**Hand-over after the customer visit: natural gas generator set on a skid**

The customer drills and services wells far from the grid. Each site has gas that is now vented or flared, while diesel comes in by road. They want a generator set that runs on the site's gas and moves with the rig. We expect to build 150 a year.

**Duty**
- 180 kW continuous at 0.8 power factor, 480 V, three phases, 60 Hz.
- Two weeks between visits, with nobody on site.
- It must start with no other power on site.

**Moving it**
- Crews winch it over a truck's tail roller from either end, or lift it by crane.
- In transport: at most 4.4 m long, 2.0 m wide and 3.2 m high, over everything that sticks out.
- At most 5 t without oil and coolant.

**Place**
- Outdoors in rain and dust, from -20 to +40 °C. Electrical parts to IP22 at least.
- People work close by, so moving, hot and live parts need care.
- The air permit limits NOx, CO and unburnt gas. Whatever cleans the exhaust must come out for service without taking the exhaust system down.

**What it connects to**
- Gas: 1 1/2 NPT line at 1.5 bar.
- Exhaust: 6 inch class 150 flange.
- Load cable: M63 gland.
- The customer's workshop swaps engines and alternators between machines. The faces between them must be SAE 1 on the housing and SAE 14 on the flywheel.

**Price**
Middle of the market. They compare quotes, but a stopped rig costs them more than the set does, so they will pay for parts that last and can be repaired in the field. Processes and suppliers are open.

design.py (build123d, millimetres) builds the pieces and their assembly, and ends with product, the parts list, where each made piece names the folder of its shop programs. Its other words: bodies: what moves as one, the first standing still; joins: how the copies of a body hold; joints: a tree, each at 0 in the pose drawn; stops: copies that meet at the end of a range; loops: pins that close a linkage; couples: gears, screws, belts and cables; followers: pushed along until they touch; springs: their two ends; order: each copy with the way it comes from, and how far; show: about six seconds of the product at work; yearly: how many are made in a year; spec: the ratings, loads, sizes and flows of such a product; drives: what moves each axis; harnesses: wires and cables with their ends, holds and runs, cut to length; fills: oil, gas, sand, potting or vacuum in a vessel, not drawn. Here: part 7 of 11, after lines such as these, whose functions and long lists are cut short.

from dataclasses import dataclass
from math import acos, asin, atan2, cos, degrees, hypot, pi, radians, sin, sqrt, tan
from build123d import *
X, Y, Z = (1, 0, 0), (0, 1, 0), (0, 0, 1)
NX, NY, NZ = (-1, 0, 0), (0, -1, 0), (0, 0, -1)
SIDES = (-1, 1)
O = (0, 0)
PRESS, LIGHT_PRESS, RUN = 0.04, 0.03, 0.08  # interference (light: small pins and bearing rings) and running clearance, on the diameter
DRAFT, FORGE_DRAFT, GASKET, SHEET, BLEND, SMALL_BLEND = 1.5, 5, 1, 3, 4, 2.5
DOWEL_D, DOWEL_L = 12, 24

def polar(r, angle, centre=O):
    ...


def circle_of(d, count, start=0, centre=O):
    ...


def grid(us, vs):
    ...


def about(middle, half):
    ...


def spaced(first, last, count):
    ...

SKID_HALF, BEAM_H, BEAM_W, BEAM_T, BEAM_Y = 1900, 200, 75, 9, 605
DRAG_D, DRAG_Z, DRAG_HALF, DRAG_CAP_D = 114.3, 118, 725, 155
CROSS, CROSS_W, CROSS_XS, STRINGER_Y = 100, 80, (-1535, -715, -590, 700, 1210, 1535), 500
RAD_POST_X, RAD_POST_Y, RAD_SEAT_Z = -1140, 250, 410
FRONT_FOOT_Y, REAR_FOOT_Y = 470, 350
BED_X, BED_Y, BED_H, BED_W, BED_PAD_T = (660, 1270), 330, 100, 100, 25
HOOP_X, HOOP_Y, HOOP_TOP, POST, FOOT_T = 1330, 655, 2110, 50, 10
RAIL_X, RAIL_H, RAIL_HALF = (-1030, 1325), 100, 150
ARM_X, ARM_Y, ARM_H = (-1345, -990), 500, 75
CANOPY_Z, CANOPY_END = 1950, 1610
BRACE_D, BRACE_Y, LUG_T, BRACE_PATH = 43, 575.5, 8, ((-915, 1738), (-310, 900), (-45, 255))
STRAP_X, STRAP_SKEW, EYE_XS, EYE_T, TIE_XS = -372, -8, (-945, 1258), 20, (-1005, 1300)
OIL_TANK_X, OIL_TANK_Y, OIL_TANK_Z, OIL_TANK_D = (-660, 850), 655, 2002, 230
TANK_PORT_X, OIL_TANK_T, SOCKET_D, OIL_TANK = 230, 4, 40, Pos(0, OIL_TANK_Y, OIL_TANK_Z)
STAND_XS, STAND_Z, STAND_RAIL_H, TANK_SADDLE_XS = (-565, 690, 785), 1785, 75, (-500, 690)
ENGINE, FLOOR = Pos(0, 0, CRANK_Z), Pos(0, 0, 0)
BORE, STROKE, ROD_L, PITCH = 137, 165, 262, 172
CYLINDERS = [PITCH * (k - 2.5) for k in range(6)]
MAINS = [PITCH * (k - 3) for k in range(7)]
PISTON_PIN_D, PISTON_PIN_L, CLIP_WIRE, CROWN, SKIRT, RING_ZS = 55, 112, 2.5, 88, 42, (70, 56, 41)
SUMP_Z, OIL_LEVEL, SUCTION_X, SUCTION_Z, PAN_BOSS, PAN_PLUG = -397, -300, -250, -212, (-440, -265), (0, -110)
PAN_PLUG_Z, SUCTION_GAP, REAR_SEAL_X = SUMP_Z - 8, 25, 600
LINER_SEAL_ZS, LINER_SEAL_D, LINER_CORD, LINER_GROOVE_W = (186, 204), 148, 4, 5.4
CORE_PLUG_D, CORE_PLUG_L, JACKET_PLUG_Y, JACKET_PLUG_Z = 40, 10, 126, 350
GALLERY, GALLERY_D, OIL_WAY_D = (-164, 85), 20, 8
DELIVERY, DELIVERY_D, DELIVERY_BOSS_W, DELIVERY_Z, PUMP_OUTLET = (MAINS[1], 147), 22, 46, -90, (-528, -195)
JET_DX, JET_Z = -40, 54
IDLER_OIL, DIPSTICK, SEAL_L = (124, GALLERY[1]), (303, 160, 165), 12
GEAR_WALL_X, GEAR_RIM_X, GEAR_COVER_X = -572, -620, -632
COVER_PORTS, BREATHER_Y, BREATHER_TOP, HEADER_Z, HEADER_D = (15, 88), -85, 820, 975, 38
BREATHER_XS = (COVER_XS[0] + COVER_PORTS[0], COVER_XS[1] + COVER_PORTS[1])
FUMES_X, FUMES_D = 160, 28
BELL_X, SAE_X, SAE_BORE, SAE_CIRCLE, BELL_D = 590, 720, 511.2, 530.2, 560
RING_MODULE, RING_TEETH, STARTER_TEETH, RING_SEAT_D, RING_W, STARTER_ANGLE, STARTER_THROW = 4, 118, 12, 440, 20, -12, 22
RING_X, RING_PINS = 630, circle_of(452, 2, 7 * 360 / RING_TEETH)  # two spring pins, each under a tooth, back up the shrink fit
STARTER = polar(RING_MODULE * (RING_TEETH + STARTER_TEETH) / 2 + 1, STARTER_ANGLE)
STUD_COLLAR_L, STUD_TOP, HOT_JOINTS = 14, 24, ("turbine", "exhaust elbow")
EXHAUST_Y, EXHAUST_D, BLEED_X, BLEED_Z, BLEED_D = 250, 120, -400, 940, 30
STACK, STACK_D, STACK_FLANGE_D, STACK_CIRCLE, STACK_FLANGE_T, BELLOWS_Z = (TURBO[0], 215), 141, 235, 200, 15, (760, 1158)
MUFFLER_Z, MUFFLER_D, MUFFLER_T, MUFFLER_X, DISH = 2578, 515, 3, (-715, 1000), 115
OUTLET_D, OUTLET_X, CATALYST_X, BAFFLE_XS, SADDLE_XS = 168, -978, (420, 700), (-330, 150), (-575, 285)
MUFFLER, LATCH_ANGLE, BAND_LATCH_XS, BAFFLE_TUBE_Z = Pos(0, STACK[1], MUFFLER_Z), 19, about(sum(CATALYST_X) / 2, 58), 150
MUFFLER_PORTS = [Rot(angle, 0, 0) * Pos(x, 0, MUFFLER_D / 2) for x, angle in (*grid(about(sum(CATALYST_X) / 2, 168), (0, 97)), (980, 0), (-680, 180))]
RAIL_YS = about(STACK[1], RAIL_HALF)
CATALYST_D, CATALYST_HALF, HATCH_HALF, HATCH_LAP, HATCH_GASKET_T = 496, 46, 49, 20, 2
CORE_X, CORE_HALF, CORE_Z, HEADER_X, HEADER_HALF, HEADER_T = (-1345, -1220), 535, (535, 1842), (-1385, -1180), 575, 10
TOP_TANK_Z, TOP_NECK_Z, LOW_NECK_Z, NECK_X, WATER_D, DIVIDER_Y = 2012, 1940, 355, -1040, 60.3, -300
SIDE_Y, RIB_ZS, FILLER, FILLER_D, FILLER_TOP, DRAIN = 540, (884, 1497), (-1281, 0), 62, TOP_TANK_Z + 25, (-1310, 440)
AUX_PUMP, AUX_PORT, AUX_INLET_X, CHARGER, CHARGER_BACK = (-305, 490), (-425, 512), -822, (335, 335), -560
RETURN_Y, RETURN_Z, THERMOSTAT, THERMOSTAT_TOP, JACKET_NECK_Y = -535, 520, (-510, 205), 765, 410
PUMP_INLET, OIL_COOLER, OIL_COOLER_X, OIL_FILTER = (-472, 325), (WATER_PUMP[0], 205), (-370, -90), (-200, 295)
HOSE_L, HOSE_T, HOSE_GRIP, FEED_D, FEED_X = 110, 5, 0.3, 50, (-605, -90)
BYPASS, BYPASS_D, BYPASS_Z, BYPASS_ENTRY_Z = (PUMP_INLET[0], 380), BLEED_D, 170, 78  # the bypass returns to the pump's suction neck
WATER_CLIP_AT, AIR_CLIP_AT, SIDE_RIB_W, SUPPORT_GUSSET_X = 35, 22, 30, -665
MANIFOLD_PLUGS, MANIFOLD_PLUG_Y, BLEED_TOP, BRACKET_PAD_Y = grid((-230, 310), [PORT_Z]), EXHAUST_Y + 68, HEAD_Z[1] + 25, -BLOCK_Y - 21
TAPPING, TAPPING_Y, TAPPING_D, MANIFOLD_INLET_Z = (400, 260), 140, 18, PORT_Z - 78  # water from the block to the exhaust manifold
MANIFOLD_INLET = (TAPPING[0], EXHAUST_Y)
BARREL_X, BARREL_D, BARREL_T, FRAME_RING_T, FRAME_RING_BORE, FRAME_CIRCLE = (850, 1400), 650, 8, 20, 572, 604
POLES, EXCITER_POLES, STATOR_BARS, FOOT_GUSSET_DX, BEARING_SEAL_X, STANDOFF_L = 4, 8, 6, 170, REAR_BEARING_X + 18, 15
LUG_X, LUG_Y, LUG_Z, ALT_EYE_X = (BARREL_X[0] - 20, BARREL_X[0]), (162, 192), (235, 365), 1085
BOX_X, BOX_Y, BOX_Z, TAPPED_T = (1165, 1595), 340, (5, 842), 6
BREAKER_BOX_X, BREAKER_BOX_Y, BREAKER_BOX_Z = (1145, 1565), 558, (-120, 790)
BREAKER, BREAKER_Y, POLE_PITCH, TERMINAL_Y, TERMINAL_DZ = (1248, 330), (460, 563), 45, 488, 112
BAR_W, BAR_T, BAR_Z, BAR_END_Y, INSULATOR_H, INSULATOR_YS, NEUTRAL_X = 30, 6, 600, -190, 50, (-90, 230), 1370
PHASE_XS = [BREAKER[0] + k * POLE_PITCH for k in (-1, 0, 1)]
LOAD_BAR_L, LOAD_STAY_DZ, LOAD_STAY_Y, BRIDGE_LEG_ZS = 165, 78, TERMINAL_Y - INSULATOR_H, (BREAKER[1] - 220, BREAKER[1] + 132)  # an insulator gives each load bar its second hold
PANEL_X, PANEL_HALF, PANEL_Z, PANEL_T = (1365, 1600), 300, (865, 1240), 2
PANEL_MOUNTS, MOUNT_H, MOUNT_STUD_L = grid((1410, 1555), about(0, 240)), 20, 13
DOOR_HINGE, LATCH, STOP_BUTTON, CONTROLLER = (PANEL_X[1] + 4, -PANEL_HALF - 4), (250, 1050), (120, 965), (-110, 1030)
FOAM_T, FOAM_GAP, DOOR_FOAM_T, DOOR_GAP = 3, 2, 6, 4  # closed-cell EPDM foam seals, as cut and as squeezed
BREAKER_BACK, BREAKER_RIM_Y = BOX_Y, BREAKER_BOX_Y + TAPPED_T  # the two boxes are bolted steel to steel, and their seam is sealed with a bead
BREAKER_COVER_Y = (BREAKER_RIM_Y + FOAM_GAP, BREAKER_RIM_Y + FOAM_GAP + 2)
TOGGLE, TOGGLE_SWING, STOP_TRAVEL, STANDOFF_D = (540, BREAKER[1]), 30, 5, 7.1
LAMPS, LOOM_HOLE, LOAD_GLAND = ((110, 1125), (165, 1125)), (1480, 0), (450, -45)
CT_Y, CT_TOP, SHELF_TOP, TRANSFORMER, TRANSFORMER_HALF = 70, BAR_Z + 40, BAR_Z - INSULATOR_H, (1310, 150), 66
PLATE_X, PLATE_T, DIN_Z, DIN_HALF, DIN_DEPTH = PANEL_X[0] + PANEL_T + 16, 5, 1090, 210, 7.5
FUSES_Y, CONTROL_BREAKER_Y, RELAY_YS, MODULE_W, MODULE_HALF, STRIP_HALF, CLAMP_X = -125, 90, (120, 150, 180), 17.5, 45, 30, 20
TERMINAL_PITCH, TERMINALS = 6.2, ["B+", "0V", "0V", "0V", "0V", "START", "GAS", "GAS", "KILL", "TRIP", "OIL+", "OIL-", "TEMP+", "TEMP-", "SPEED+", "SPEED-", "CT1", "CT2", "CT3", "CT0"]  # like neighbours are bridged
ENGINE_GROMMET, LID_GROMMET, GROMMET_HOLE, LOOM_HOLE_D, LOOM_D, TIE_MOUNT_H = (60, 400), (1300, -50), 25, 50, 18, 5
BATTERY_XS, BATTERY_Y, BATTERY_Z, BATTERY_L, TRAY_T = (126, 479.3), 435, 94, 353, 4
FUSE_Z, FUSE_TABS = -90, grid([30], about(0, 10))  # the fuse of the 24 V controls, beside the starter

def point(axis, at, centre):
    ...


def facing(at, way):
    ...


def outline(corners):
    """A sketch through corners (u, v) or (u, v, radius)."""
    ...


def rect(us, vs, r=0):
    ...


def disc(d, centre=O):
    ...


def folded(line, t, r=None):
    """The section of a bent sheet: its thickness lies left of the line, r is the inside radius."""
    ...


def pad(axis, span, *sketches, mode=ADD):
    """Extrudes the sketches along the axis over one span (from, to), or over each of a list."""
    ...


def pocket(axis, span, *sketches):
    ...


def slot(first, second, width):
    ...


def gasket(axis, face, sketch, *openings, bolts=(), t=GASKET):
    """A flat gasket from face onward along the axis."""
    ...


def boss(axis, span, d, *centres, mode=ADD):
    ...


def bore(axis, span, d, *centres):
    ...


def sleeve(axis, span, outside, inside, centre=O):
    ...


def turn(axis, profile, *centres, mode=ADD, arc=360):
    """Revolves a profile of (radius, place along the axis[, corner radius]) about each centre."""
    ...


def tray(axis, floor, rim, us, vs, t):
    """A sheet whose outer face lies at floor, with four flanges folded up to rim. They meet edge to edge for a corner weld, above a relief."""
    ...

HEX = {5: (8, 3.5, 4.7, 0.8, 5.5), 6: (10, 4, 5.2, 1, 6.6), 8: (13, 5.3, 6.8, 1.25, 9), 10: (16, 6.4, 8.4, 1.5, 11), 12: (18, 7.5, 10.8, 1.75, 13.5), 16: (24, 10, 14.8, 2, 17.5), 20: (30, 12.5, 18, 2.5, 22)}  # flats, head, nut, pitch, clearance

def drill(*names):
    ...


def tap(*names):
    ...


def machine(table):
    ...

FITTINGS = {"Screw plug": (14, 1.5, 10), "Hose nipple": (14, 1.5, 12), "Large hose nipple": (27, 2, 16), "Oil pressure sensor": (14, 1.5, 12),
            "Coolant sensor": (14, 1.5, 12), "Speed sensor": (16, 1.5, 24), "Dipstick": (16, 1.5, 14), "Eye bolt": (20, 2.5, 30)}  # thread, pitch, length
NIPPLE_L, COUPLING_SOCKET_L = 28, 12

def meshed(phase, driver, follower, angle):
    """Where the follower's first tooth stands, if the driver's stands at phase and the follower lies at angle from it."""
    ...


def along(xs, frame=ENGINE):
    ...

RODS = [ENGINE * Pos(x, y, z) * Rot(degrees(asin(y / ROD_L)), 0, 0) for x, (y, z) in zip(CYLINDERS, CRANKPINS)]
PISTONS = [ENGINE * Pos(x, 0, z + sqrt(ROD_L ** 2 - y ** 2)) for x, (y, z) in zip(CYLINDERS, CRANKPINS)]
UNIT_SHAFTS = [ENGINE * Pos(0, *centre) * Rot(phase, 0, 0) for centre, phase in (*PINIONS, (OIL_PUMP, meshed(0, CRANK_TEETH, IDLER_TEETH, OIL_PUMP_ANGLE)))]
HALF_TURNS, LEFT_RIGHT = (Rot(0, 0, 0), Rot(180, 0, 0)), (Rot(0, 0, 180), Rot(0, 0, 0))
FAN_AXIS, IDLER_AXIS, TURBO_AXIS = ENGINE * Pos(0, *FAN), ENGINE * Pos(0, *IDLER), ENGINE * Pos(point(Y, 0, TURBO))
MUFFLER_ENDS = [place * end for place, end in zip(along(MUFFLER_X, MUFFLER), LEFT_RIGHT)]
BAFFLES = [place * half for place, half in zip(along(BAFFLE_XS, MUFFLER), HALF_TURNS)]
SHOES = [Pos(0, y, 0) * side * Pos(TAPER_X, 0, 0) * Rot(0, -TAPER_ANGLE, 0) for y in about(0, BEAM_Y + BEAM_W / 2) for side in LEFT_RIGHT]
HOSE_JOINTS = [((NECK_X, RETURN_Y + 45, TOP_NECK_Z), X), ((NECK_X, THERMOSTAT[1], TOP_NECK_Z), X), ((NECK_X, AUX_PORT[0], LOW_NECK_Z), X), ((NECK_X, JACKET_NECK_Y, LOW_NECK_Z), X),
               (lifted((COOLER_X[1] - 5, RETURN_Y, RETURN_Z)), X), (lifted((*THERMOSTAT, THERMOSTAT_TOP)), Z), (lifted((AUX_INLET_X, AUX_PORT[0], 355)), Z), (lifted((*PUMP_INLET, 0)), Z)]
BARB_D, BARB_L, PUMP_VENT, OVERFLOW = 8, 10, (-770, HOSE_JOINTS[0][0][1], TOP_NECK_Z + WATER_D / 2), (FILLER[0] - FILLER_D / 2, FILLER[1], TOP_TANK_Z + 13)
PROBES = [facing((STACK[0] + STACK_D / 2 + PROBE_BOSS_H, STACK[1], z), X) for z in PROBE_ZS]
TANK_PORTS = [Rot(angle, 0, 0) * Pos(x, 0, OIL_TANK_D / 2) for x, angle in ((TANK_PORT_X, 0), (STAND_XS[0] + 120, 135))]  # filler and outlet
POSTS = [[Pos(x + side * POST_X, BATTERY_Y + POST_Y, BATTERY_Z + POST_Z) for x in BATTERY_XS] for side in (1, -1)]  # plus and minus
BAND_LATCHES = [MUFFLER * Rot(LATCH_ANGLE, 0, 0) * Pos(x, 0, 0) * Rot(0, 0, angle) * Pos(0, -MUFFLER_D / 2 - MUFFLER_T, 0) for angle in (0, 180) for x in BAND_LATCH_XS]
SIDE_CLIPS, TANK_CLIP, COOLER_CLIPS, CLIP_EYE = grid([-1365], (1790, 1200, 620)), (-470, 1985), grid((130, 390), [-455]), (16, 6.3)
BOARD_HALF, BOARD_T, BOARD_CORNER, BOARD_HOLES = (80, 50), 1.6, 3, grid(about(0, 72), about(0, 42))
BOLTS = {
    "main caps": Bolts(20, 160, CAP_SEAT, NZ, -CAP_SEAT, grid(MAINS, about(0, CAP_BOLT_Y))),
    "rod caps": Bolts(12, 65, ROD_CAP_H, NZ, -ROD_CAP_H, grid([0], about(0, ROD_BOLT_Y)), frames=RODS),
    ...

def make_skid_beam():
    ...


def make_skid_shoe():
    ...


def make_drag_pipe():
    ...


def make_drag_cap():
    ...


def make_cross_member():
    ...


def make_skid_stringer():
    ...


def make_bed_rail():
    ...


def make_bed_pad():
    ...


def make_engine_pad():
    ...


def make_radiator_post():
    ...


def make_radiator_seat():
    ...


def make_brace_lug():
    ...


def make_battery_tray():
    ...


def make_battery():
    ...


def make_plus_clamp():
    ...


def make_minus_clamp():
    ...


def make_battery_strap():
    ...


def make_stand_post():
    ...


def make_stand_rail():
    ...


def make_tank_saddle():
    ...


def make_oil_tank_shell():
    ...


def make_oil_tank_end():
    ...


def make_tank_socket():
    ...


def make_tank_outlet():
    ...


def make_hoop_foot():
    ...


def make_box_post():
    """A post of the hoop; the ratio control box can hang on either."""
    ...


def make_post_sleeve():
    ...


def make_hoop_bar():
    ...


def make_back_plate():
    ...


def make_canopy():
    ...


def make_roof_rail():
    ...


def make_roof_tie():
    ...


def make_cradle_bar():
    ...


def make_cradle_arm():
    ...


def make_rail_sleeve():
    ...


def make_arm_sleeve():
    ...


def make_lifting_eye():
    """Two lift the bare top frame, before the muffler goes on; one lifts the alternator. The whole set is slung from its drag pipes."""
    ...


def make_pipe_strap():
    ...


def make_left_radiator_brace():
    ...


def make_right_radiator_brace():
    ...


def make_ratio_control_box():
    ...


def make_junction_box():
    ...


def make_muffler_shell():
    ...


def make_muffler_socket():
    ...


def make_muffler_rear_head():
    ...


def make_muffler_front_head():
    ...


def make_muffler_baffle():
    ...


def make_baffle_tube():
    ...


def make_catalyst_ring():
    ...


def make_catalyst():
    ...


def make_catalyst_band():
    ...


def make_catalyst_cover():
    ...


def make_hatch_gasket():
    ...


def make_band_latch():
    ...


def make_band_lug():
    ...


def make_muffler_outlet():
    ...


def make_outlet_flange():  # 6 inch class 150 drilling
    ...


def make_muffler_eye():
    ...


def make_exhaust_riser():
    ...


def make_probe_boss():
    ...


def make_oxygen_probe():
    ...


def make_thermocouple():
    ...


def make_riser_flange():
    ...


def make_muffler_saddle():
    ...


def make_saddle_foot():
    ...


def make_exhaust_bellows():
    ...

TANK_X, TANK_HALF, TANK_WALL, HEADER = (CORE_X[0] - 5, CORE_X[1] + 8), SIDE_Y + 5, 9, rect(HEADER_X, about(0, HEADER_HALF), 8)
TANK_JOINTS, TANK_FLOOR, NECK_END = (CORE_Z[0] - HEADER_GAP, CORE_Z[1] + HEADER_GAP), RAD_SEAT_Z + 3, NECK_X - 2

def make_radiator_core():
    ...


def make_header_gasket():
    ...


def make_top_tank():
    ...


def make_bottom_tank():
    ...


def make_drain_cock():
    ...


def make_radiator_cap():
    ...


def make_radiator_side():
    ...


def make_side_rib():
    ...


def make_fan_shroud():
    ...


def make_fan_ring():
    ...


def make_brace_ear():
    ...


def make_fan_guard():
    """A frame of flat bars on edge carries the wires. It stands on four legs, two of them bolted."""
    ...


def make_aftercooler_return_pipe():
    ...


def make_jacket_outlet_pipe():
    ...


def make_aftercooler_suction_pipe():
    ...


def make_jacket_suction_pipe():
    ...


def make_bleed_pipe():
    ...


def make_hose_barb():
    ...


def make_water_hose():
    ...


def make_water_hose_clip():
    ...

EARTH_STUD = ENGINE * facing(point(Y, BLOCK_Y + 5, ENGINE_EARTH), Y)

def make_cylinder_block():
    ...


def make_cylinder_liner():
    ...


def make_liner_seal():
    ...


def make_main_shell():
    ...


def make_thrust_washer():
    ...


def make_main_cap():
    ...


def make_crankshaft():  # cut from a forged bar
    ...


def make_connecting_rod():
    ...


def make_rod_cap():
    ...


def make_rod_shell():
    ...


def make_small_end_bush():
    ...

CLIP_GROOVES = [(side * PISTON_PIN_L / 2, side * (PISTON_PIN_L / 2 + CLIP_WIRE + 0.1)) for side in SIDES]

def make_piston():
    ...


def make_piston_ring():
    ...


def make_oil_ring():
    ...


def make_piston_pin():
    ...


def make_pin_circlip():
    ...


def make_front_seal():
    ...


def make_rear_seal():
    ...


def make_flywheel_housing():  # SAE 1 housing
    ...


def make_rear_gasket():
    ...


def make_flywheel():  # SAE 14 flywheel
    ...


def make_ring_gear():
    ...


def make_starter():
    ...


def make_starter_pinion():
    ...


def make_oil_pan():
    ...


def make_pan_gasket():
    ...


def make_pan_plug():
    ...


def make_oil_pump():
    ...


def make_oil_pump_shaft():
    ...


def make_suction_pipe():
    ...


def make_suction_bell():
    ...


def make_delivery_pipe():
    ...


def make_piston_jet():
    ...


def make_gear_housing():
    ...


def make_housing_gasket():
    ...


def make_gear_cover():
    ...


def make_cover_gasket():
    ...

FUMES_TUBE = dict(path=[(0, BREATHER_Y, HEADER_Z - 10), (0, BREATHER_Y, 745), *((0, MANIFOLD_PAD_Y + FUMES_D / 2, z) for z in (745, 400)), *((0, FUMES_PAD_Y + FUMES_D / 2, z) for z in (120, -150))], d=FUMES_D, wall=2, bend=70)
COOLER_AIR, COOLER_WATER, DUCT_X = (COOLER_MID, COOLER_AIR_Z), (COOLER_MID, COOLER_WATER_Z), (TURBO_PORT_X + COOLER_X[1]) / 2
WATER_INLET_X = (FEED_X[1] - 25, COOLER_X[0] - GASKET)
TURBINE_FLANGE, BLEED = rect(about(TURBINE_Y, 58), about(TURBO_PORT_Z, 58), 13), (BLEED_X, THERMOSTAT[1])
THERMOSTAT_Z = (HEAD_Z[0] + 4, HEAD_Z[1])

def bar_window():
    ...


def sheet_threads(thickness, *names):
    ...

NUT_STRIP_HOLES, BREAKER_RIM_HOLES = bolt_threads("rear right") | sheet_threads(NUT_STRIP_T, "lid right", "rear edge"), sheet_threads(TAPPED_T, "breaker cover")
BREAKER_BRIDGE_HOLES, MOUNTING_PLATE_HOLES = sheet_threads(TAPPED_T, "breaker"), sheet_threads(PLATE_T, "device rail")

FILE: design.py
def make_current_transformer():
    with BuildPart() as p:
        pad(Y, about(CT_Y, 20), rect(about(BREAKER[0], 70), (SHELF_TOP, CT_TOP - 8), 4), rect(about(BREAKER[0], 30), (CT_TOP - 10, CT_TOP)))
        pocket(Y, about(CT_Y, 20), *(rect(about(x, BAR_W / 2 + 0.5), about(BAR_Z + BAR_T / 2, 5.5)) for x in PHASE_XS))  # CT window for a bar 30 x 10
        tap("current transformer")
    return p.part


def make_regulator_transformer():
    (x, y), foot = TRANSFORMER, SHELF_TOP - SHEET
    with BuildPart() as p:
        pad(Z, (foot - 4, foot), rect(about(x, 52), about(y, 52), 4))
        pad(Y, about(y, 25), rect(about(x, TRANSFORMER_HALF), (foot - 114, foot - 4)))
        pad(Z, (foot - 92, foot - 26), rect(about(x, 44), about(y, 47), 20))
        boss(Z, (foot - 16, foot), 12, *BOLTS["transformer"].centres)
        tap("transformer")
    return p.part


def bar_holes():  # bar end 30: a hole of 11, 15 from the end
    bore(Z, (BAR_Z, BAR_Z + BAR_T), 11, *grid([0], (BAR_END_Y + 15, *INSULATOR_YS)))


def make_phase_bar():
    terminal = BREAKER[1] + TERMINAL_DZ
    with BuildPart() as p:
        pad(X, about(0, BAR_W / 2), folded([(BAR_END_Y, BAR_Z), (TERMINAL_Y, BAR_Z), (TERMINAL_Y, terminal - 15)], BAR_T, 8))
        bar_holes()
        bore(Y, (TERMINAL_Y, TERMINAL_Y + BAR_T), 11, (0, terminal))
    return p.part


def make_neutral_bar():
    with BuildPart() as p:
        pad(Z, (BAR_Z, BAR_Z + BAR_T), rect(about(0, BAR_W / 2), (BAR_END_Y, TERMINAL_Y)))
        bar_holes()
        bore(Z, (BAR_Z, BAR_Z + BAR_T), 11, (0, TERMINAL_Y - 15), (0, TERMINAL_Y - 45))
    return p.part


def make_load_bar():  # bar end 30
    with BuildPart() as p:
        pad(Y, (0, BAR_T), rect(about(0, BAR_W / 2), (-LOAD_BAR_L, 15)))
        bore(Y, (0, BAR_T), 11, *grid([0], (0, -LOAD_STAY_DZ, 45 - LOAD_BAR_L, 15 - LOAD_BAR_L)))
    return p.part


def make_board_standoff():
    with BuildPart() as p:
        sleeve(Z, (0, STANDOFF_L), STANDOFF_D, 5)
    return p.part


def make_regulator_board():
    with BuildPart() as p:
        pad(Z, (0, BOARD_T), rect(*(about(0, half) for half in BOARD_HALF), BOARD_CORNER))
        drill("board")
    return p.part


def make_breaker_box():
    wall = (BREAKER_BACK, BREAKER_BACK + SHEET)
    with BuildPart() as p:
        tray(Y, BREAKER_BACK, BREAKER_BOX_Y, BREAKER_BOX_X, BREAKER_BOX_Z, SHEET)
        pocket(Y, wall, bar_window())
        bore(Y, wall, 24, *BOLTS["box right"].centres, *BOLTS["shelf right"].centres)
        bore(X, about(BREAKER_BOX_X[1], SHEET), 63.3, LOAD_GLAND)  # gland hole M63
        drill("breaker box", "breaker bridge", "box earth")
    return p.part


def make_breaker_box_rim():
    (front, rear), (low, high), span = BREAKER_BOX_X, BREAKER_BOX_Z, (BREAKER_BOX_Y, BREAKER_RIM_Y)
    with BuildPart() as p:
        pad(Y, span, rect(BREAKER_BOX_X, BREAKER_BOX_Z, 5))
        pocket(Y, span, rect((front + 28, rear - 28), (low + 28, high - 28), 5))
        machine(BREAKER_RIM_HOLES)
    return p.part


def make_breaker_cover():
    with BuildPart() as p:
        pad(Y, BREAKER_COVER_Y, rect(BREAKER_BOX_X, BREAKER_BOX_Z, 5))
        pocket(Y, BREAKER_COVER_Y, rect(about(BREAKER[0], 32), about(BREAKER[1], 50), 4))
        drill("breaker cover")
    return p.part


def make_breaker_cover_gasket():
    (front, rear), (low, high) = BREAKER_BOX_X, BREAKER_BOX_Z
    return gasket(Y, BREAKER_COVER_Y[0] - FOAM_T, rect(BREAKER_BOX_X, BREAKER_BOX_Z, 5), rect((front + 28, rear - 28), (low + 28, high - 28), 5), bolts=["breaker cover"], t=FOAM_T)


def make_load_gland():
    with BuildPart() as p:
        turn(X, [(26, -14), (31.5, -14), (31.5, 0), (38, 0), (38, 22), (42, 22), (42, 42, 5), (26, 42)])
        pad(X, (0, 9), outline(circle_of(92, 6)) - disc(60))
    return p.part


def thin_nut(d, corners):
    with BuildPart() as p:
        pad(X, (-6, 0), outline(circle_of(corners, 6)))
        bore(X, (-6, 0), d)
    return p.part


def make_gland_nut():
    return thin_nut(63, 82)


def make_breaker_bridge():
    """It carries the breaker and, on a step below it, the insulators of the load bars."""
    back, top, step, (low, high), knee = BREAKER_BACK + SHEET, BREAKER_Y[0] - TAPPED_T, LOAD_STAY_Y - TAPPED_T, BRIDGE_LEG_ZS, BREAKER[1] - 105
    with BuildPart() as p:
        pad(X, about(BREAKER[0], 72), folded([(back, high + 46), (back, high), (top, high), (top, knee), (step, knee - (top - step) / tan(radians(30))), (step, low), (back, low), (back, low - 46)], TAPPED_T))
        drill("breaker bridge", "load insulators")
        machine(BREAKER_BRIDGE_HOLES)
    return p.part


def make_breaker():
    x, z = BREAKER
    with BuildPart() as p:
        pad(Y, BREAKER_Y, rect(about(x, 70), about(z, 128), 4))
        pocket(Y, (TERMINAL_Y, BREAKER_Y[1]), *(rect(about(pole, 17), about(z + side * TERMINAL_DZ, 18)) for pole in PHASE_XS for side in SIDES))
        ends = [polar(side * 6, side * TOGGLE_SWING / 2 + 90, polar(reach, side * TOGGLE_SWING / 2, TOGGLE)) for side, reach in ((-1, 0), (-1, 50), (1, 50), (1, 0))]
        pocket(X, about(x, 12.1), disc(24 + RUN, TOGGLE), outline(ends))
        drill("breaker")
        bore(Y, (BOLTS["breaker"].seat, BREAKER_Y[1]), 20, *BOLTS["breaker"].centres)
        tap("line terminals", "load terminals")
    return p.part


def make_breaker_toggle():
    with BuildPart() as p:
        pad(X, about(0, 12), disc(24), outline([(0, -6), (60, -6, 4), (60, 6, 4), (0, 6)]))
    return p.part


def make_toggle_flap():
    with BuildPart() as p:
        tray(Y, BREAKER_COVER_Y[1] + 50, BREAKER_COVER_Y[1] + FOAM_GAP, about(BREAKER[0], 55), about(BREAKER[1], 80), 1.5)
    return p.part


def make_flap_gasket():
    return gasket(Y, BREAKER_COVER_Y[1], rect(about(BREAKER[0], 62), (BREAKER[1] - 87, BREAKER[1] + 80), 3), rect(about(BREAKER[0], 46), about(BREAKER[1], 70), 4), t=FOAM_T)


def hinge_leaf(length, fixed=0):
    """A leaf of a hinge along Z. The moving one lies along +X; the fixed one along fixed * Y, with the pin and a rib that stops the other at 90 degrees."""
    whole, middle, ends = about(0, length / 2), about(0, length / 4), [(side * (length / 4 + 0.1), side * length / 2) for side in SIDES]
    with BuildPart() as p:
        if fixed:
            pad(Z, whole, rect((-4 * fixed, -2 * fixed), (0, 24 * fixed)), rect((0, 2), (0, 12)))
            bore(Z, about(0, length / 4 + 0.1), 12)
            boss(Z, ends, 8)
            boss(Z, whole, 4 - RUN)
        else:
            pad(Z, whole, rect((0, 28), (-4, -2)))
            bore(Z, [(side * length / 4, side * length / 2) for side in SIDES], 12)
            boss(Z, middle, 8)
            bore(Z, whole, 4)
    return p.part


def make_flap_hinge():
    return hinge_leaf(100, 1)


def make_flap_hinge_leaf():
    return hinge_leaf(100)


# ---- Control panel
def make_panel_mount():
    with BuildPart() as p:
        boss(Z, (0, MOUNT_H), 40)
        boss(Z, (-MOUNT_STUD_L, MOUNT_H + MOUNT_STUD_L), 8)
    return p.part


def make_control_cabinet():
    with BuildPart() as p:
        tray(X, *PANEL_X, about(0, PANEL_HALF), PANEL_Z, PANEL_T)
        bore(Z, about(PANEL_Z[0], PANEL_T), LOOM_HOLE_D, LOOM_HOLE)
        drill("mounts above")
    return p.part


def make_mounting_plate():
    wall, back = PANEL_X[0] + PANEL_T, PLATE_X - PLATE_T
    with BuildPart() as p:
        pad(Y, about(0, DIN_HALF + 20), folded([(wall, DIN_Z + 130), (wall, DIN_Z + 100), (back, DIN_Z + 75), (back, DIN_Z - 75), (wall, DIN_Z - 100), (wall, DIN_Z - 130)], PLATE_T))
        machine(MOUNTING_PLATE_HOLES)
    return p.part


def make_device_rail():  # DIN rail 35 x 7.5
    half = [(-DIN_DEPTH, 13.5), (-1, 13.5), (-1, 17.5), (0, 17.5), (0, 12.5), (1 - DIN_DEPTH, 12.5)]
    with BuildPart() as p:
        pad(Y, about(0, DIN_HALF), outline(half + [(x, -z) for x, z in half[::-1]]))
        pocket(X, (-DIN_DEPTH, 0), *(slot(*grid(about(y, 4.85), [0]), 5.3) for y in range(10 - DIN_HALF, DIN_HALF, 25)))
    return p.part


def rail_device(width, half, poles):
    """The case of a device with a DIN foot, and the screws of each pole's two clamps."""
    span = about(0, width / 2)
    pad(Y, span, rect((-5, 44), about(0, half), 2))
    pocket(Y, span, rect((-5, 0), about(0, 16.5)), rect((-1.2, 0), about(0, 17.6)))
    bore(X, (40, 44), 4.5, *grid([width * ((k + 0.5) / poles - 0.5) for k in range(poles)], about(0, half - 9)))


def modular_device(poles):
    rail_device(poles * MODULE_W, MODULE_HALF, poles)
    pad(Y, about(0, poles * MODULE_W / 2), rect((40, 64), about(0, 22.5), 2))


def make_control_breaker():
    with BuildPart() as p:
        modular_device(1)
        pad(Y, about(0, 6), outline([(64, -4), (73, 8, 2), (69, 12, 2), (64, 8)]))
    return p.part


def make_sensing_fuses():
    with BuildPart() as p:
        modular_device(3)
        pad(X, (64, 70), *(rect(about(k * MODULE_W, 7), (10, 20), 1) for k in (-1, 0, 1)))
    return p.part


def make_relay():
    with BuildPart() as p:
        modular_device(1)
    return p.part


def make_terminal_strip():
    with BuildPart() as p:
        rail_device(len(TERMINALS) * TERMINAL_PITCH, STRIP_HALF, len(TERMINALS))
    return p.part


BATTERY_FUSE = ENGINE * Pos(FUMES_X, FUMES_TUBE["path"][-1][1], FUSE_Z)


def make_battery_fuse():
    d = FUMES_TUBE["d"]
    with BuildPart() as p:
        sleeve(Z, about(0, 8), d + 5, d)
        pad(Y, about(0, 8), rect((d / 2 + 1, 45), about(0, 20), 3))
        pad(X, (45, 60), rect(about(0, 7), about(0, 15), 3))  # cap
    return p.part


def make_loom_grommet():
    """A sleeve from the terminal box's lid to the cabinet's floor, with a lip behind each."""
    low, high, r = BOX_Z[1], PANEL_Z[0] + PANEL_T, LOOM_HOLE_D / 2
    with BuildPart() as p:
        turn(Z, [(LOOM_D / 2, low - 5), (r - 1, low - 5), (r + 2, low), (r, low), (r, high), (r + 2, high), (r - 1, high + 5), (LOOM_D / 2, high + 5)], LOOM_HOLE)
    return p.part


def make_grommet():
    r, half = GROMMET_HOLE / 2, SHEET / 2
    with BuildPart() as p:
        turn(Z, [(7, -5), (r - 1, -5), (r + 2, -half), (r, -half), (r, half), (r + 2, half), (r - 1, 5), (7, 5)])
    return p.part


def door_frame(inset):
    return rect(about(0, PANEL_HALF - inset), (PANEL_Z[0] + inset, PANEL_Z[1] - inset), 2)


DOOR_STOP_X, DOOR_OPENING = PANEL_X[1] - PANEL_T - DOOR_GAP, rect((18 - PANEL_HALF, PANEL_HALF - 26), (PANEL_Z[0] + 18, PANEL_Z[1] - 18), 6)


def make_door_stop():  # a frame welded in all round, on which the door's gasket shuts
    with BuildPart() as p:
        pad(X, (DOOR_STOP_X - SHEET, DOOR_STOP_X), door_frame(PANEL_T) - DOOR_OPENING)
    return p.part


def make_door_gasket():
    return gasket(X, PANEL_X[1] - PANEL_T - DOOR_FOAM_T, door_frame(5), DOOR_OPENING, t=DOOR_FOAM_T)


CONTROLLER_WINDOW, CONTROLLER_FRAME_T = rect(about(CONTROLLER[0], 121), about(CONTROLLER[1], 116), 3), 6
CONTROLLER_FRAME_HOLES = sheet_threads(CONTROLLER_FRAME_T, "controller")


def make_panel_door():
    span = (PANEL_X[1] - PANEL_T, PANEL_X[1])
    with BuildPart() as p:
        pad(X, span, rect(about(0, PANEL_HALF - 4), (PANEL_Z[0] + 4, PANEL_Z[1] - 4), 4))
        pocket(X, span, CONTROLLER_WINDOW)
        bore(X, span, 22.5, LATCH, STOP_BUTTON, *LAMPS)  # 22 mm holes
        drill("controller")
    return p.part

def make_controller_frame():  # stiffens the door round its window and takes the controller's screws
    span = (PANEL_X[1] - PANEL_T - CONTROLLER_FRAME_T, PANEL_X[1] - PANEL_T)
    with BuildPart() as p:
        pad(X, span, rect(about(CONTROLLER[0], 131), about(CONTROLLER[1], 138), 5))
        pocket(X, span, CONTROLLER_WINDOW)
        machine(CONTROLLER_FRAME_HOLES)
    return p.part


def make_door_hinge():
    return hinge_leaf(300, -1)


def make_door_hinge_leaf():
    return hinge_leaf(300)


def make_controller():
    (y, z), face = CONTROLLER, PANEL_X[1]
    with BuildPart() as p:
        pad(X, (face - 70, face), rect(about(y, 120), about(z, 115), 4))
        pad(X, (face, face + 6), rect(about(y, 140), about(z, 140), 8))
        pad(X, (face + 6, face + 14), rect(about(y, 118), about(z, 112), 8))
        pocket(X, (face + 11, face + 14), rect((y - 60, y + 100), (z + 35, z + 95), 3), rect((y - 60, y + 100), (z - 45, z + 15), 3))
        pad(X, (face + 14, face + 16), *(rect(about(key, 14), about(z - 78, 12), 3) for key in spaced(y - 44, y + 84, 5)))
        boss(X, (face + 14, face + 16), 8, *grid([y - 92], spaced(z - 80, z + 88, 7)))
        drill("controller")
    return p.part


def panel_device(front, back, hole=0):
    """The barrel of a 22 mm device along X, with its collar on x = 0."""
    with BuildPart() as p:
        turn(X, [(hole / 2, -back), (11, -back), (11, 0), (15, 0), (15, front, 2), (hole / 2, front)])
    return p.part


def make_panel_lamp():
    return panel_device(16, 45)


def make_stop_switch():
    with BuildPart() as p:
        add(panel_device(16, 50))
        bore(X, (0, 16), 10)
        bore(X, (-3 - STOP_TRAVEL, 0), 14)
    return p.part


def make_stop_button():
    head = 16 + STOP_TRAVEL
    with BuildPart() as p:
        turn(X, [(0, -3), (6.9, -3), (6.9, 0), (4.95, 0), (4.95, head), (22, head), (22, head + 16, 8), (0, head + 16)])
    return p.part


def make_latch_housing():
    return panel_device(5, 14, 10)


def make_latch_knob():
    with BuildPart() as p:
        turn(X, [(0, -14), (4.95, -14), (4.95, 5), (12, 5), (12, 9), (0, 9)])
        pad(X, (9, 24), rect(about(0, 4), about(0, 18), 3))
        pad(X, (-18, -14), rect(about(0, 3.4), about(0, 3.4)))
    return p.part


def make_latch_cam():
    """Its ramps draw the door onto its gasket."""
    grip = PANEL_T + DOOR_GAP + SHEET
    with BuildPart() as p:
        pad(Z, about(0, 10), outline([(-18, -9), (-14, -9), (-14, 19), (-grip, 22), (-grip, 40), (-grip - 4, 40), (-grip - 4, 25), (-18, 22)]))
        pocket(Y, (19, 40), *(outline([(-grip, side * 3), (-grip, side * 10), (-grip - 2.5, side * 10)]) for side in SIDES))
        pocket(X, (-18, -14), rect(about(0, 3.4), about(0, 3.4)))
    return p.part


def make_device_nut():
    return thin_nut(22, 31)


# ---- Fittings, plugs and seals
def screw_in(fitting, flats):
    d, _, length = FITTINGS[fitting]
    boss(Z, (-length, 0), d)
    pad(Z, (0, 8), outline(circle_of(flats / cos(radians(30)), 6)))


def make_screw_plug():
    d, _, length = FITTINGS["Screw plug"]
    with BuildPart() as p:
        boss(Z, (-length, 0), d)
        pocket(Z, (-5, 0), outline(circle_of(8, 6)))
    return p.part


def nipple(fitting, flats, hole):
    """A stud coupling with a 24 degree cone, ISO 8434-1, and the union nut that holds the crimped end of the hose on it."""
    with BuildPart() as p:
        screw_in(fitting, flats)
        boss(Z, (8, NIPPLE_L), flats - 3)
        pad(Z, (12, NIPPLE_L - 1), outline(circle_of(flats / cos(radians(30)), 6, 30)))
        bore(Z, (-20, NIPPLE_L), hole)
    return p.part


def make_hose_nipple():
    return nipple("Hose nipple", 19, 7)


def make_large_hose_nipple():  # 22L: it takes a hose's end or a tube of 22
    with BuildPart() as p:
        add(nipple("Large hose nipple", 32, 19))
        bore(Z, (NIPPLE_L - COUPLING_SOCKET_L, NIPPLE_L), DELIVERY_D)
    return p.part


def sensor(fitting, flats, d, length):
    """A sensor with a two-pole socket at its end."""
    screw_in(fitting, flats)
    boss(Z, (8, length), d)
    pad(Z, (length, length + 18), rect(about(0, 9), about(0, 8), 3))


def make_oil_pressure_sensor():
    with BuildPart() as p:
        sensor("Oil pressure sensor", 22, 22, 38)
    return p.part


def make_coolant_sensor():
    with BuildPart() as p:
        sensor("Coolant sensor", 19, 16, 14)
        boss(Z, (-27, 0), 7)
    return p.part


def make_speed_sensor():
    with BuildPart() as p:
        sensor("Speed sensor", 24, 16, 30)
        boss(Z, (RING_MODULE * (RING_TEETH + 2) / 2 + 1 - BELL_D / 2, 0), 12)
    return p.part


def make_eye_bolt():
    d, _, length = FITTINGS["Eye bolt"]
    with BuildPart() as p:
        turn(Z, [(0, -length), (d / 2, -length), (d / 2, 0), (20, 0), (20, 5), (12, 12), (0, 12)])
        turn(X, disc(16, (28, 0)), (0, 37))
    return p.part


def earth_stud(d, thread_length=0):
    """A stud on a collar as high as two thirds of it is thick, with its nut above the room for a lug."""
    collar, (flats, _, nut, *_) = 2 * d / 3, HEX[d]
    with BuildPart() as p:
        boss(Z, (-thread_length, 2.5 * d), d)
        boss(Z, (0, collar), 2 * d)
        pad(Z, (collar + d / 3, collar + d / 3 + nut), outline(circle_of(flats / cos(radians(30)), 6)))
    return p.part


def make_earth_stud():
    return earth_stud(12, 12)


def make_weld_stud():
    return earth_stud(12)


def make_panel_stud():
    return earth_stud(6)


def make_tie_mount():
    with BuildPart() as p:
        pad(Y, about(0, 5), folded([(-20, 0), (-11, 0), (-7, TIE_MOUNT_H - 1.5), (7, TIE_MOUNT_H - 1.5), (11, 0), (20, 0)], 1.5))
    return p.part


def cup_plug(d):
    with BuildPart() as p:
        turn(Z, folded([(0, -CORE_PLUG_L), (d / 2 + PRESS, -CORE_PLUG_L), (d / 2 + PRESS, 0)], 1.5))
    return p.part


def make_core_plug():
    return cup_plug(CORE_PLUG_D)


def make_gallery_plug():
    return cup_plug(GALLERY_D + 2)


def tube_seal(d):
    with BuildPart() as p:
        sleeve(Z, (-SEAL_L, 0), d + 8.4, d - 0.8)
    return p.part


TUBE_SEALS = {  # pipe size, then for each seal its seat, the way it looks, the piece it sits in and the pipe
    "Bleed seal": (BLEED_D, [((*BLEED, BLEED_TOP), Z, "Exhaust manifold", "Bleed pipe"), ((*MANIFOLD_INLET, MANIFOLD_INLET_Z), NZ, "Exhaust manifold", "Manifold water pipe"),
                             (point(Y, TAPPING_Y, TAPPING), Y, "Cylinder block", "Manifold water pipe"),
                             ((*BYPASS, BYPASS_Z + 20), Z, "Water pump", "Bypass pipe"), ((*THERMOSTAT, THERMOSTAT_Z[0]), NZ, "Thermostat housing", "Bypass pipe")]),
    "Breather seal": (HEADER_D, [((x, BREATHER_Y, BREATHER_TOP), Z, f"Breather-{k}", tube) for k, (x, tube) in enumerate(zip(BREATHER_XS, ("Breather branch", "Breather header")), 1)]),
    "Feed seal": (FEED_D, [((WATER_INLET_X[0], *COOLER_WATER), NX, "Water inlet", "Aftercooler feed pipe"), ((FEED_X[0] + 22, *AUX_PORT), X, "Aftercooler pump", "Aftercooler feed pipe"),
                           ((OIL_COOLER_X[0] - 20, *OIL_COOLER), X, "Water pump", "Oil cooler")]),
}


def tube_seals(name):
    d, seats = TUBE_SEALS[name]
    return placed(tube_seal(d), [ENGINE * facing(at, way) for at, way, *_ in seats])


# ---- Fasteners
def make_dowel():
    with BuildPart() as p:
        boss(Z, (0, DOWEL_L), DOWEL_D)
        chamfer(p.edges().filter_by(GeomType.CIRCLE), 0.6)
    return p.part


def make_hose_clip():
    with BuildPart() as p:
        pad(Y, about(0, 6), rect((-7, CLIP_EYE[0]), (0, 2)), disc(2 * CLIP_EYE[1], CLIP_EYE))
        bore(Y, about(0, 6), 10.6, CLIP_EYE)
        drill("hose clips")
    return p.part


def hexagon(d, height):
    flats = HEX[d][0]
    pad(Z, (0, height), outline(circle_of(flats / cos(radians(30)), 6)))


def make_bolt(d, length):
    with BuildPart() as p:
        hexagon(d, HEX[d][1])
        turn(Z, [O, (d / 2, 0), (d / 2, 0.6 - length), (d / 2 - 0.6, -length), (0, -length)])
    return p.part


def make_nut(d):
    with BuildPart() as p:
        hexagon(d, HEX[d][2])
        bore(Z, (0, HEX[d][2]), d)
    return p.part


def make_turbine_stud():
    with BuildPart() as p:
        boss(Z, (-BOLTS["turbine"].length, STUD_TOP), 10)
        chamfer(p.edges().filter_by(GeomType.CIRCLE), 0.6)
    return p.part


def make_turbine_nut():
    with BuildPart() as p:
        sleeve(Z, (0, STUD_COLLAR_L), HEX[10][0] - 0.2, 10.5)
        add(Pos(0, 0, STUD_COLLAR_L) * make_nut(10))
    return p.part


def placed(piece, places):
    return [place * piece for place in places]


def bolts(d, length):
    return placed(make_bolt(d, length), [place for b in BOLTS.values() if (b.d, b.length, b.spacer) == (d, length, 0) for place in b.places()])


def nuts(d):
    return placed(make_nut(d), [place for b in BOLTS.values() if b.nuts and b.d == d for place in b.places(b.grip + HEX[d][2])])


if __name__ == "__main__":
    assembly = Compound(children=[
        *placed(make_skid_beam(), [side * Pos(0, BEAM_Y, 0) for side in LEFT_RIGHT]),  # Skid beam
        *placed(make_skid_shoe(), SHOES),  # Skid shoe
        *placed(make_drag_pipe(), [Pos(x, 0, DRAG_Z) for x in about(0, SKID_HALF)]),  # Drag pipe
        *placed(make_drag_cap(), [Pos(x, y, DRAG_Z) for x, y in grid(about(0, SKID_HALF), about(0, DRAG_HALF + FOOT_T / 2))]),  # Drag cap
        *placed(make_cross_member(), [*(Pos(x, 0, BEAM_H - CROSS) for x in CROSS_XS), Pos(RAD_POST_X, 0, 0)]),  # Cross member
        *placed(make_skid_stringer(), [Pos(0, y, BEAM_H - ARM_H) for y in about(0, STRINGER_Y)]),  # Skid stringer
        *placed(make_bed_rail(), [Pos(0, y, BEAM_H) for y in about(0, BED_Y)]),  # Bed rail
        *placed(make_bed_pad(), [Pos(0, y, BEAM_H + BED_H) for y in about(0, REAR_FOOT_Y)]),  # Bed pad
        *placed(make_engine_pad(), [Pos(0, y, BEAM_H) for y in about(0, FRONT_FOOT_Y)]),  # Engine pad
        *placed(make_radiator_post(), [Pos(RAD_POST_X, y, 0) for y in about(0, RAD_POST_Y)]),  # Radiator post
        *placed(make_radiator_seat(), [Pos(RAD_POST_X, y, RAD_SEAT_Z) for y in about(0, RAD_POST_Y)]),  # Radiator seat
        *placed(make_brace_lug(), [Pos(point(Y, y, BRACE_PATH[2])) for y in about(0, BEAM_Y - LUG_T / 2)]),  # Brace lug
        FLOOR * make_battery_tray(),  # Battery tray-1
        *placed(make_battery(), [Pos(x, BATTERY_Y, BATTERY_Z) for x in BATTERY_XS]),  # Battery
        *placed(make_plus_clamp(), POSTS[0]),  # Plus clamp
        *placed(make_minus_clamp(), POSTS[1]),  # Minus clamp
        FLOOR * make_battery_strap(),  # Battery strap-1
        *placed(make_earth_stud(), [EARTH_STUD]),  # Earth stud
        *placed(make_stand_post(), [Pos(x, OIL_TANK_Y, 0) for x in STAND_XS]),  # Stand post
        Pos(0, OIL_TANK_Y, STAND_Z) * make_stand_rail(),  # Stand rail-1
        *placed(make_tank_saddle(), along(TANK_SADDLE_XS, OIL_TANK)),  # Tank saddle
        OIL_TANK * make_oil_tank_shell(),  # Oil tank shell-1
        *placed(make_oil_tank_end(), along([x + side * OIL_TANK_T / 2 for x, side in zip(OIL_TANK_X, SIDES)], OIL_TANK)),  # Oil tank end
        OIL_TANK * TANK_PORTS[0] * make_tank_socket(),  # Tank socket-1
        OIL_TANK * TANK_PORTS[1] * make_tank_outlet(),  # Tank outlet-1
        *placed(make_hoop_foot(), [Pos(HOOP_X, y, BEAM_H) for y in about(0, HOOP_Y)]),  # Hoop foot
        *placed(make_box_post(), [Pos(HOOP_X, y, 0) for y in about(0, HOOP_Y)]),  # Box post
        *placed(make_post_sleeve(), [Pos(0, y, 0) * place for y, place in grid((0, 2 * HOOP_Y), BOLTS["ratio box"].places(POST))]),  # Post sleeve
        Pos(HOOP_X, 0, HOOP_TOP) * make_hoop_bar(),  # Hoop bar-1
        Pos(HOOP_X + POST / 2, 0, 0) * make_back_plate(),  # Back plate-1
        Pos(0, 0, CANOPY_Z) * make_canopy(),  # Canopy-1
        *placed(make_roof_rail(), [Pos(0, y, HOOP_TOP) for y in RAIL_YS]),  # Roof rail
        *placed(make_roof_tie(), [Pos(x, STACK[1], HOOP_TOP) for x in TIE_XS + SADDLE_XS]),  # Roof tie
        Pos(ARM_X[1] - POST / 2, 0, HOOP_TOP) * make_cradle_bar(),  # Cradle bar-1
        *placed(make_cradle_arm(), [Pos(0, y, TOP_TANK_Z) for y in about(0, ARM_Y)]),  # Cradle arm
        *placed(make_rail_sleeve(), [Pos(x, y, HOOP_TOP) for x, y in BOLTS["saddles"].centres]),  # Rail sleeve
        *placed(make_arm_sleeve(), [Pos(x, y, TOP_TANK_Z) for x, y in BOLTS["cradle"].centres]),  # Arm sleeve
        *placed(make_lifting_eye(), [*along(EYE_XS, Pos(0, RAIL_YS[0], HOOP_TOP + RAIL_H)), ENGINE * Pos(ALT_EYE_X, 0, BARREL_D / 2)]),  # Lifting eye
        Pos(STRAP_X, RAIL_YS[0], 0) * Rot(0, 0, STRAP_SKEW) * make_pipe_strap(),  # Pipe strap-1
        Pos(0, -BRACE_Y, 0) * make_left_radiator_brace(),  # Left radiator brace-1
        Pos(0, BRACE_Y, 0) * make_right_radiator_brace(),  # Right radiator brace-1
        FLOOR * make_ratio_control_box(),  # Ratio control box-1
        FLOOR * make_junction_box(),  # Junction box-1
        MUFFLER * make_muffler_shell(),  # Muffler shell-1
        *placed(make_muffler_socket(), [MUFFLER * port for port in MUFFLER_PORTS]),  # Muffler socket
        MUFFLER_ENDS[1] * make_muffler_rear_head(),  # Muffler rear head-1
        MUFFLER_ENDS[0] * make_muffler_front_head(),  # Muffler front head-1
        *placed(make_muffler_baffle(), BAFFLES),  # Muffler baffle
        *placed(make_baffle_tube(), [baffle * Pos(0, 0, BAFFLE_TUBE_Z) for baffle in BAFFLES]),  # Baffle tube
        *placed(make_catalyst_ring(), along(about(sum(CATALYST_X) / 2, HATCH_HALF + MUFFLER_T / 2), MUFFLER)),  # Catalyst ring
        MUFFLER * Pos(sum(CATALYST_X) / 2, 0, 0) * make_catalyst(),  # Catalyst-1
        MUFFLER * Rot(LATCH_ANGLE + 180, 0, 0) * make_catalyst_band(),  # Catalyst band-1
        MUFFLER * Rot(LATCH_ANGLE, 0, 0) * make_catalyst_cover(),  # Catalyst cover-1
        MUFFLER * Rot(LATCH_ANGLE, 0, 0) * make_hatch_gasket(),  # Hatch gasket-1
        *placed(make_band_latch(), BAND_LATCHES),  # Band latch
        *placed(make_band_lug(), BAND_LATCHES),  # Band lug
        MUFFLER * make_muffler_outlet(),  # Muffler outlet-1
        MUFFLER * Pos(OUTLET_X, 0, 0) * make_outlet_flange(),  # Outlet flange-1
        MUFFLER_ENDS[0] * make_muffler_eye(),  # Muffler eye-1
        Pos(*STACK, 0) * make_exhaust_riser(),  # Exhaust riser-1
        *placed(make_probe_boss(), PROBES),  # Probe boss
        PROBES[0] * make_oxygen_probe(),  # Oxygen probe-1
        PROBES[1] * make_thermocouple(),  # Thermocouple-1
        ENGINE * Pos(*STACK, BELLOWS_Z[1]) * make_riser_flange(),  # Riser flange-1
        *placed(make_muffler_saddle(), along(SADDLE_XS, MUFFLER)),  # Muffler saddle
        *placed(make_saddle_foot(), [Pos(x, STACK[1], HOOP_TOP + RAIL_H) for x in SADDLE_XS]),  # Saddle foot
        ENGINE * make_exhaust_bellows(),  # Exhaust bellows-1
        FLOOR * make_radiator_core(),  # Radiator core-1
        *placed(make_header_gasket(), [Pos(0, 0, z) for z in (TANK_JOINTS[0], CORE_Z[1])]),  # Header gasket
        FLOOR * make_top_tank(),  # Top tank-1
        FLOOR * make_bottom_tank(),  # Bottom tank-1
        *placed(make_hose_barb(), [facing(OVERFLOW, NX), facing(PUMP_VENT, Z)]),  # Hose barb
        *placed(make_drain_cock(), [Pos(point(Y, 0, DRAIN)) * side * Pos(0, -TANK_HALF, 0) for side in LEFT_RIGHT[::-1]]),  # Drain cock
        Pos(*FILLER, FILLER_TOP) * make_radiator_cap(),  # Radiator cap-1
        *placed(make_radiator_side(), [Pos(0, 0, sum(CORE_Z) / 2) * half * Pos(0, -SIDE_Y, 0) for half in HALF_TURNS]),  # Radiator side
        *placed(make_side_rib(), [Pos(0, y, z) for y, z in grid(about(0, SIDE_Y + SHEET + SIDE_RIB_W / 2), RIB_ZS)]),  # Side rib
        FLOOR * make_fan_shroud(),  # Fan shroud-1
        FAN_AXIS * make_fan_ring(),  # Fan ring-1
        *placed(make_brace_ear(), [Pos(point(Y, y, BRACE_PATH[0])) for y in about(0, BRACE_Y - (BRACE_D + LUG_T) / 2)]),  # Brace ear
        *placed(make_fan_guard(), [FAN_AXIS * half for half in HALF_TURNS]),  # Fan guard
        FLOOR * make_aftercooler_return_pipe(),  # Aftercooler return pipe-1
        FLOOR * make_jacket_outlet_pipe(),  # Jacket outlet pipe-1
        FLOOR * make_aftercooler_suction_pipe(),  # Aftercooler suction pipe-1
        FLOOR * make_jacket_suction_pipe(),  # Jacket suction pipe-1
        ENGINE * make_bleed_pipe(),  # Bleed pipe-1
        *placed(make_water_hose(), [facing(*joint) for joint in HOSE_JOINTS]),  # Water hose
        *placed(make_water_hose_clip(), [facing(*joint) * Pos(0, 0, z) for joint in HOSE_JOINTS for z in about(0, WATER_CLIP_AT)]),  # Water hose clip
        ENGINE * make_cylinder_block(),  # Cylinder block-1
        *placed(make_cylinder_liner(), along(CYLINDERS)),  # Cylinder liner
        *placed(make_liner_seal(), [ENGINE * Pos(x, 0, z) for x, z in grid(CYLINDERS, LINER_SEAL_ZS)]),  # Liner seal
        *placed(make_piston_jet(), along(CYLINDERS, ENGINE * Pos(JET_DX, GALLERY[0], JET_Z))),  # Piston jet
        *placed(make_thrust_washer(), [ENGINE * side for side in LEFT_RIGHT]),  # Thrust washer
        *placed(make_main_shell(), [main * half for half in HALF_TURNS for main in along(MAINS)]),  # Main shell
        *placed(make_main_cap(), along(MAINS)),  # Main cap
        ENGINE * make_crankshaft(),  # Crankshaft-1
        *placed(make_connecting_rod(), RODS),  # Connecting rod
        *placed(make_rod_cap(), RODS),  # Rod cap
        *placed(make_rod_shell(), [rod * half for rod in RODS for half in HALF_TURNS]),  # Rod shell
        *placed(make_small_end_bush(), [rod * Pos(0, 0, ROD_L) for rod in RODS]),  # Small end bush
        *placed(make_piston(), PISTONS),  # Piston
        *placed(make_piston_ring(), [piston * Pos(0, 0, z) * Rot(0, 0, 120 * k) for piston in PISTONS for k, z in enumerate(RING_ZS[:-1], 1)]),  # Piston ring
        *placed(make_oil_ring(), [piston * Pos(0, 0, RING_ZS[-1]) for piston in PISTONS]),  # Oil ring
        *placed(make_piston_pin(), PISTONS),  # Piston pin
        *placed(make_pin_circlip(), [piston * Pos(sum(groove) / 2, 0, 0) for piston in PISTONS for groove in CLIP_GROOVES]),  # Pin circlip
        ENGINE * Pos(GEAR_COVER_X, 0, 0) * make_front_seal(),  # Front seal-1
        ENGINE * Pos(REAR_SEAL_X, 0, 0) * LEFT_RIGHT[0] * make_rear_seal(),  # Rear seal-1
        ENGINE * make_flywheel_housing(),  # Flywheel housing-1
        ENGINE * make_rear_gasket(),  # Rear gasket-1
        ENGINE * make_flywheel(),  # Flywheel-1
        ENGINE * make_ring_gear(),  # Ring gear-1
        ENGINE * make_starter(),  # Starter-1
        ENGINE * Pos(RING_X - STARTER_THROW, *STARTER) * Rot(meshed(0, RING_TEETH, STARTER_TEETH, STARTER_ANGLE), 0, 0) * make_starter_pinion(),  # Starter pinion-1
        ENGINE * make_oil_pan(),  # Oil pan-1
        ENGINE * make_pan_gasket(),  # Pan gasket-1
        ENGINE * Pos(*PAN_PLUG, PAN_PLUG_Z) * Rot(90, 0, 0) * make_pan_plug(),  # Pan plug-1
        ENGINE * make_oil_pump(),  # Oil pump-1
        UNIT_SHAFTS[2] * make_oil_pump_shaft(),  # Oil pump shaft-1
        ENGINE * make_suction_pipe(),  # Suction pipe-1
        ENGINE * Pos(SUCTION_X, 0, SUMP_Z + SUCTION_GAP) * make_suction_bell(),  # Suction bell-1
        ENGINE * make_delivery_pipe(),  # Delivery pipe-1
        ENGINE * make_gear_housing(),  # Gear housing-1
        ENGINE * make_gear_cover(),  # Gear cover-1
        ENGINE * make_housing_gasket(),  # Housing gasket-1
        ENGINE * make_cover_gasket(),  # Cover gasket-1
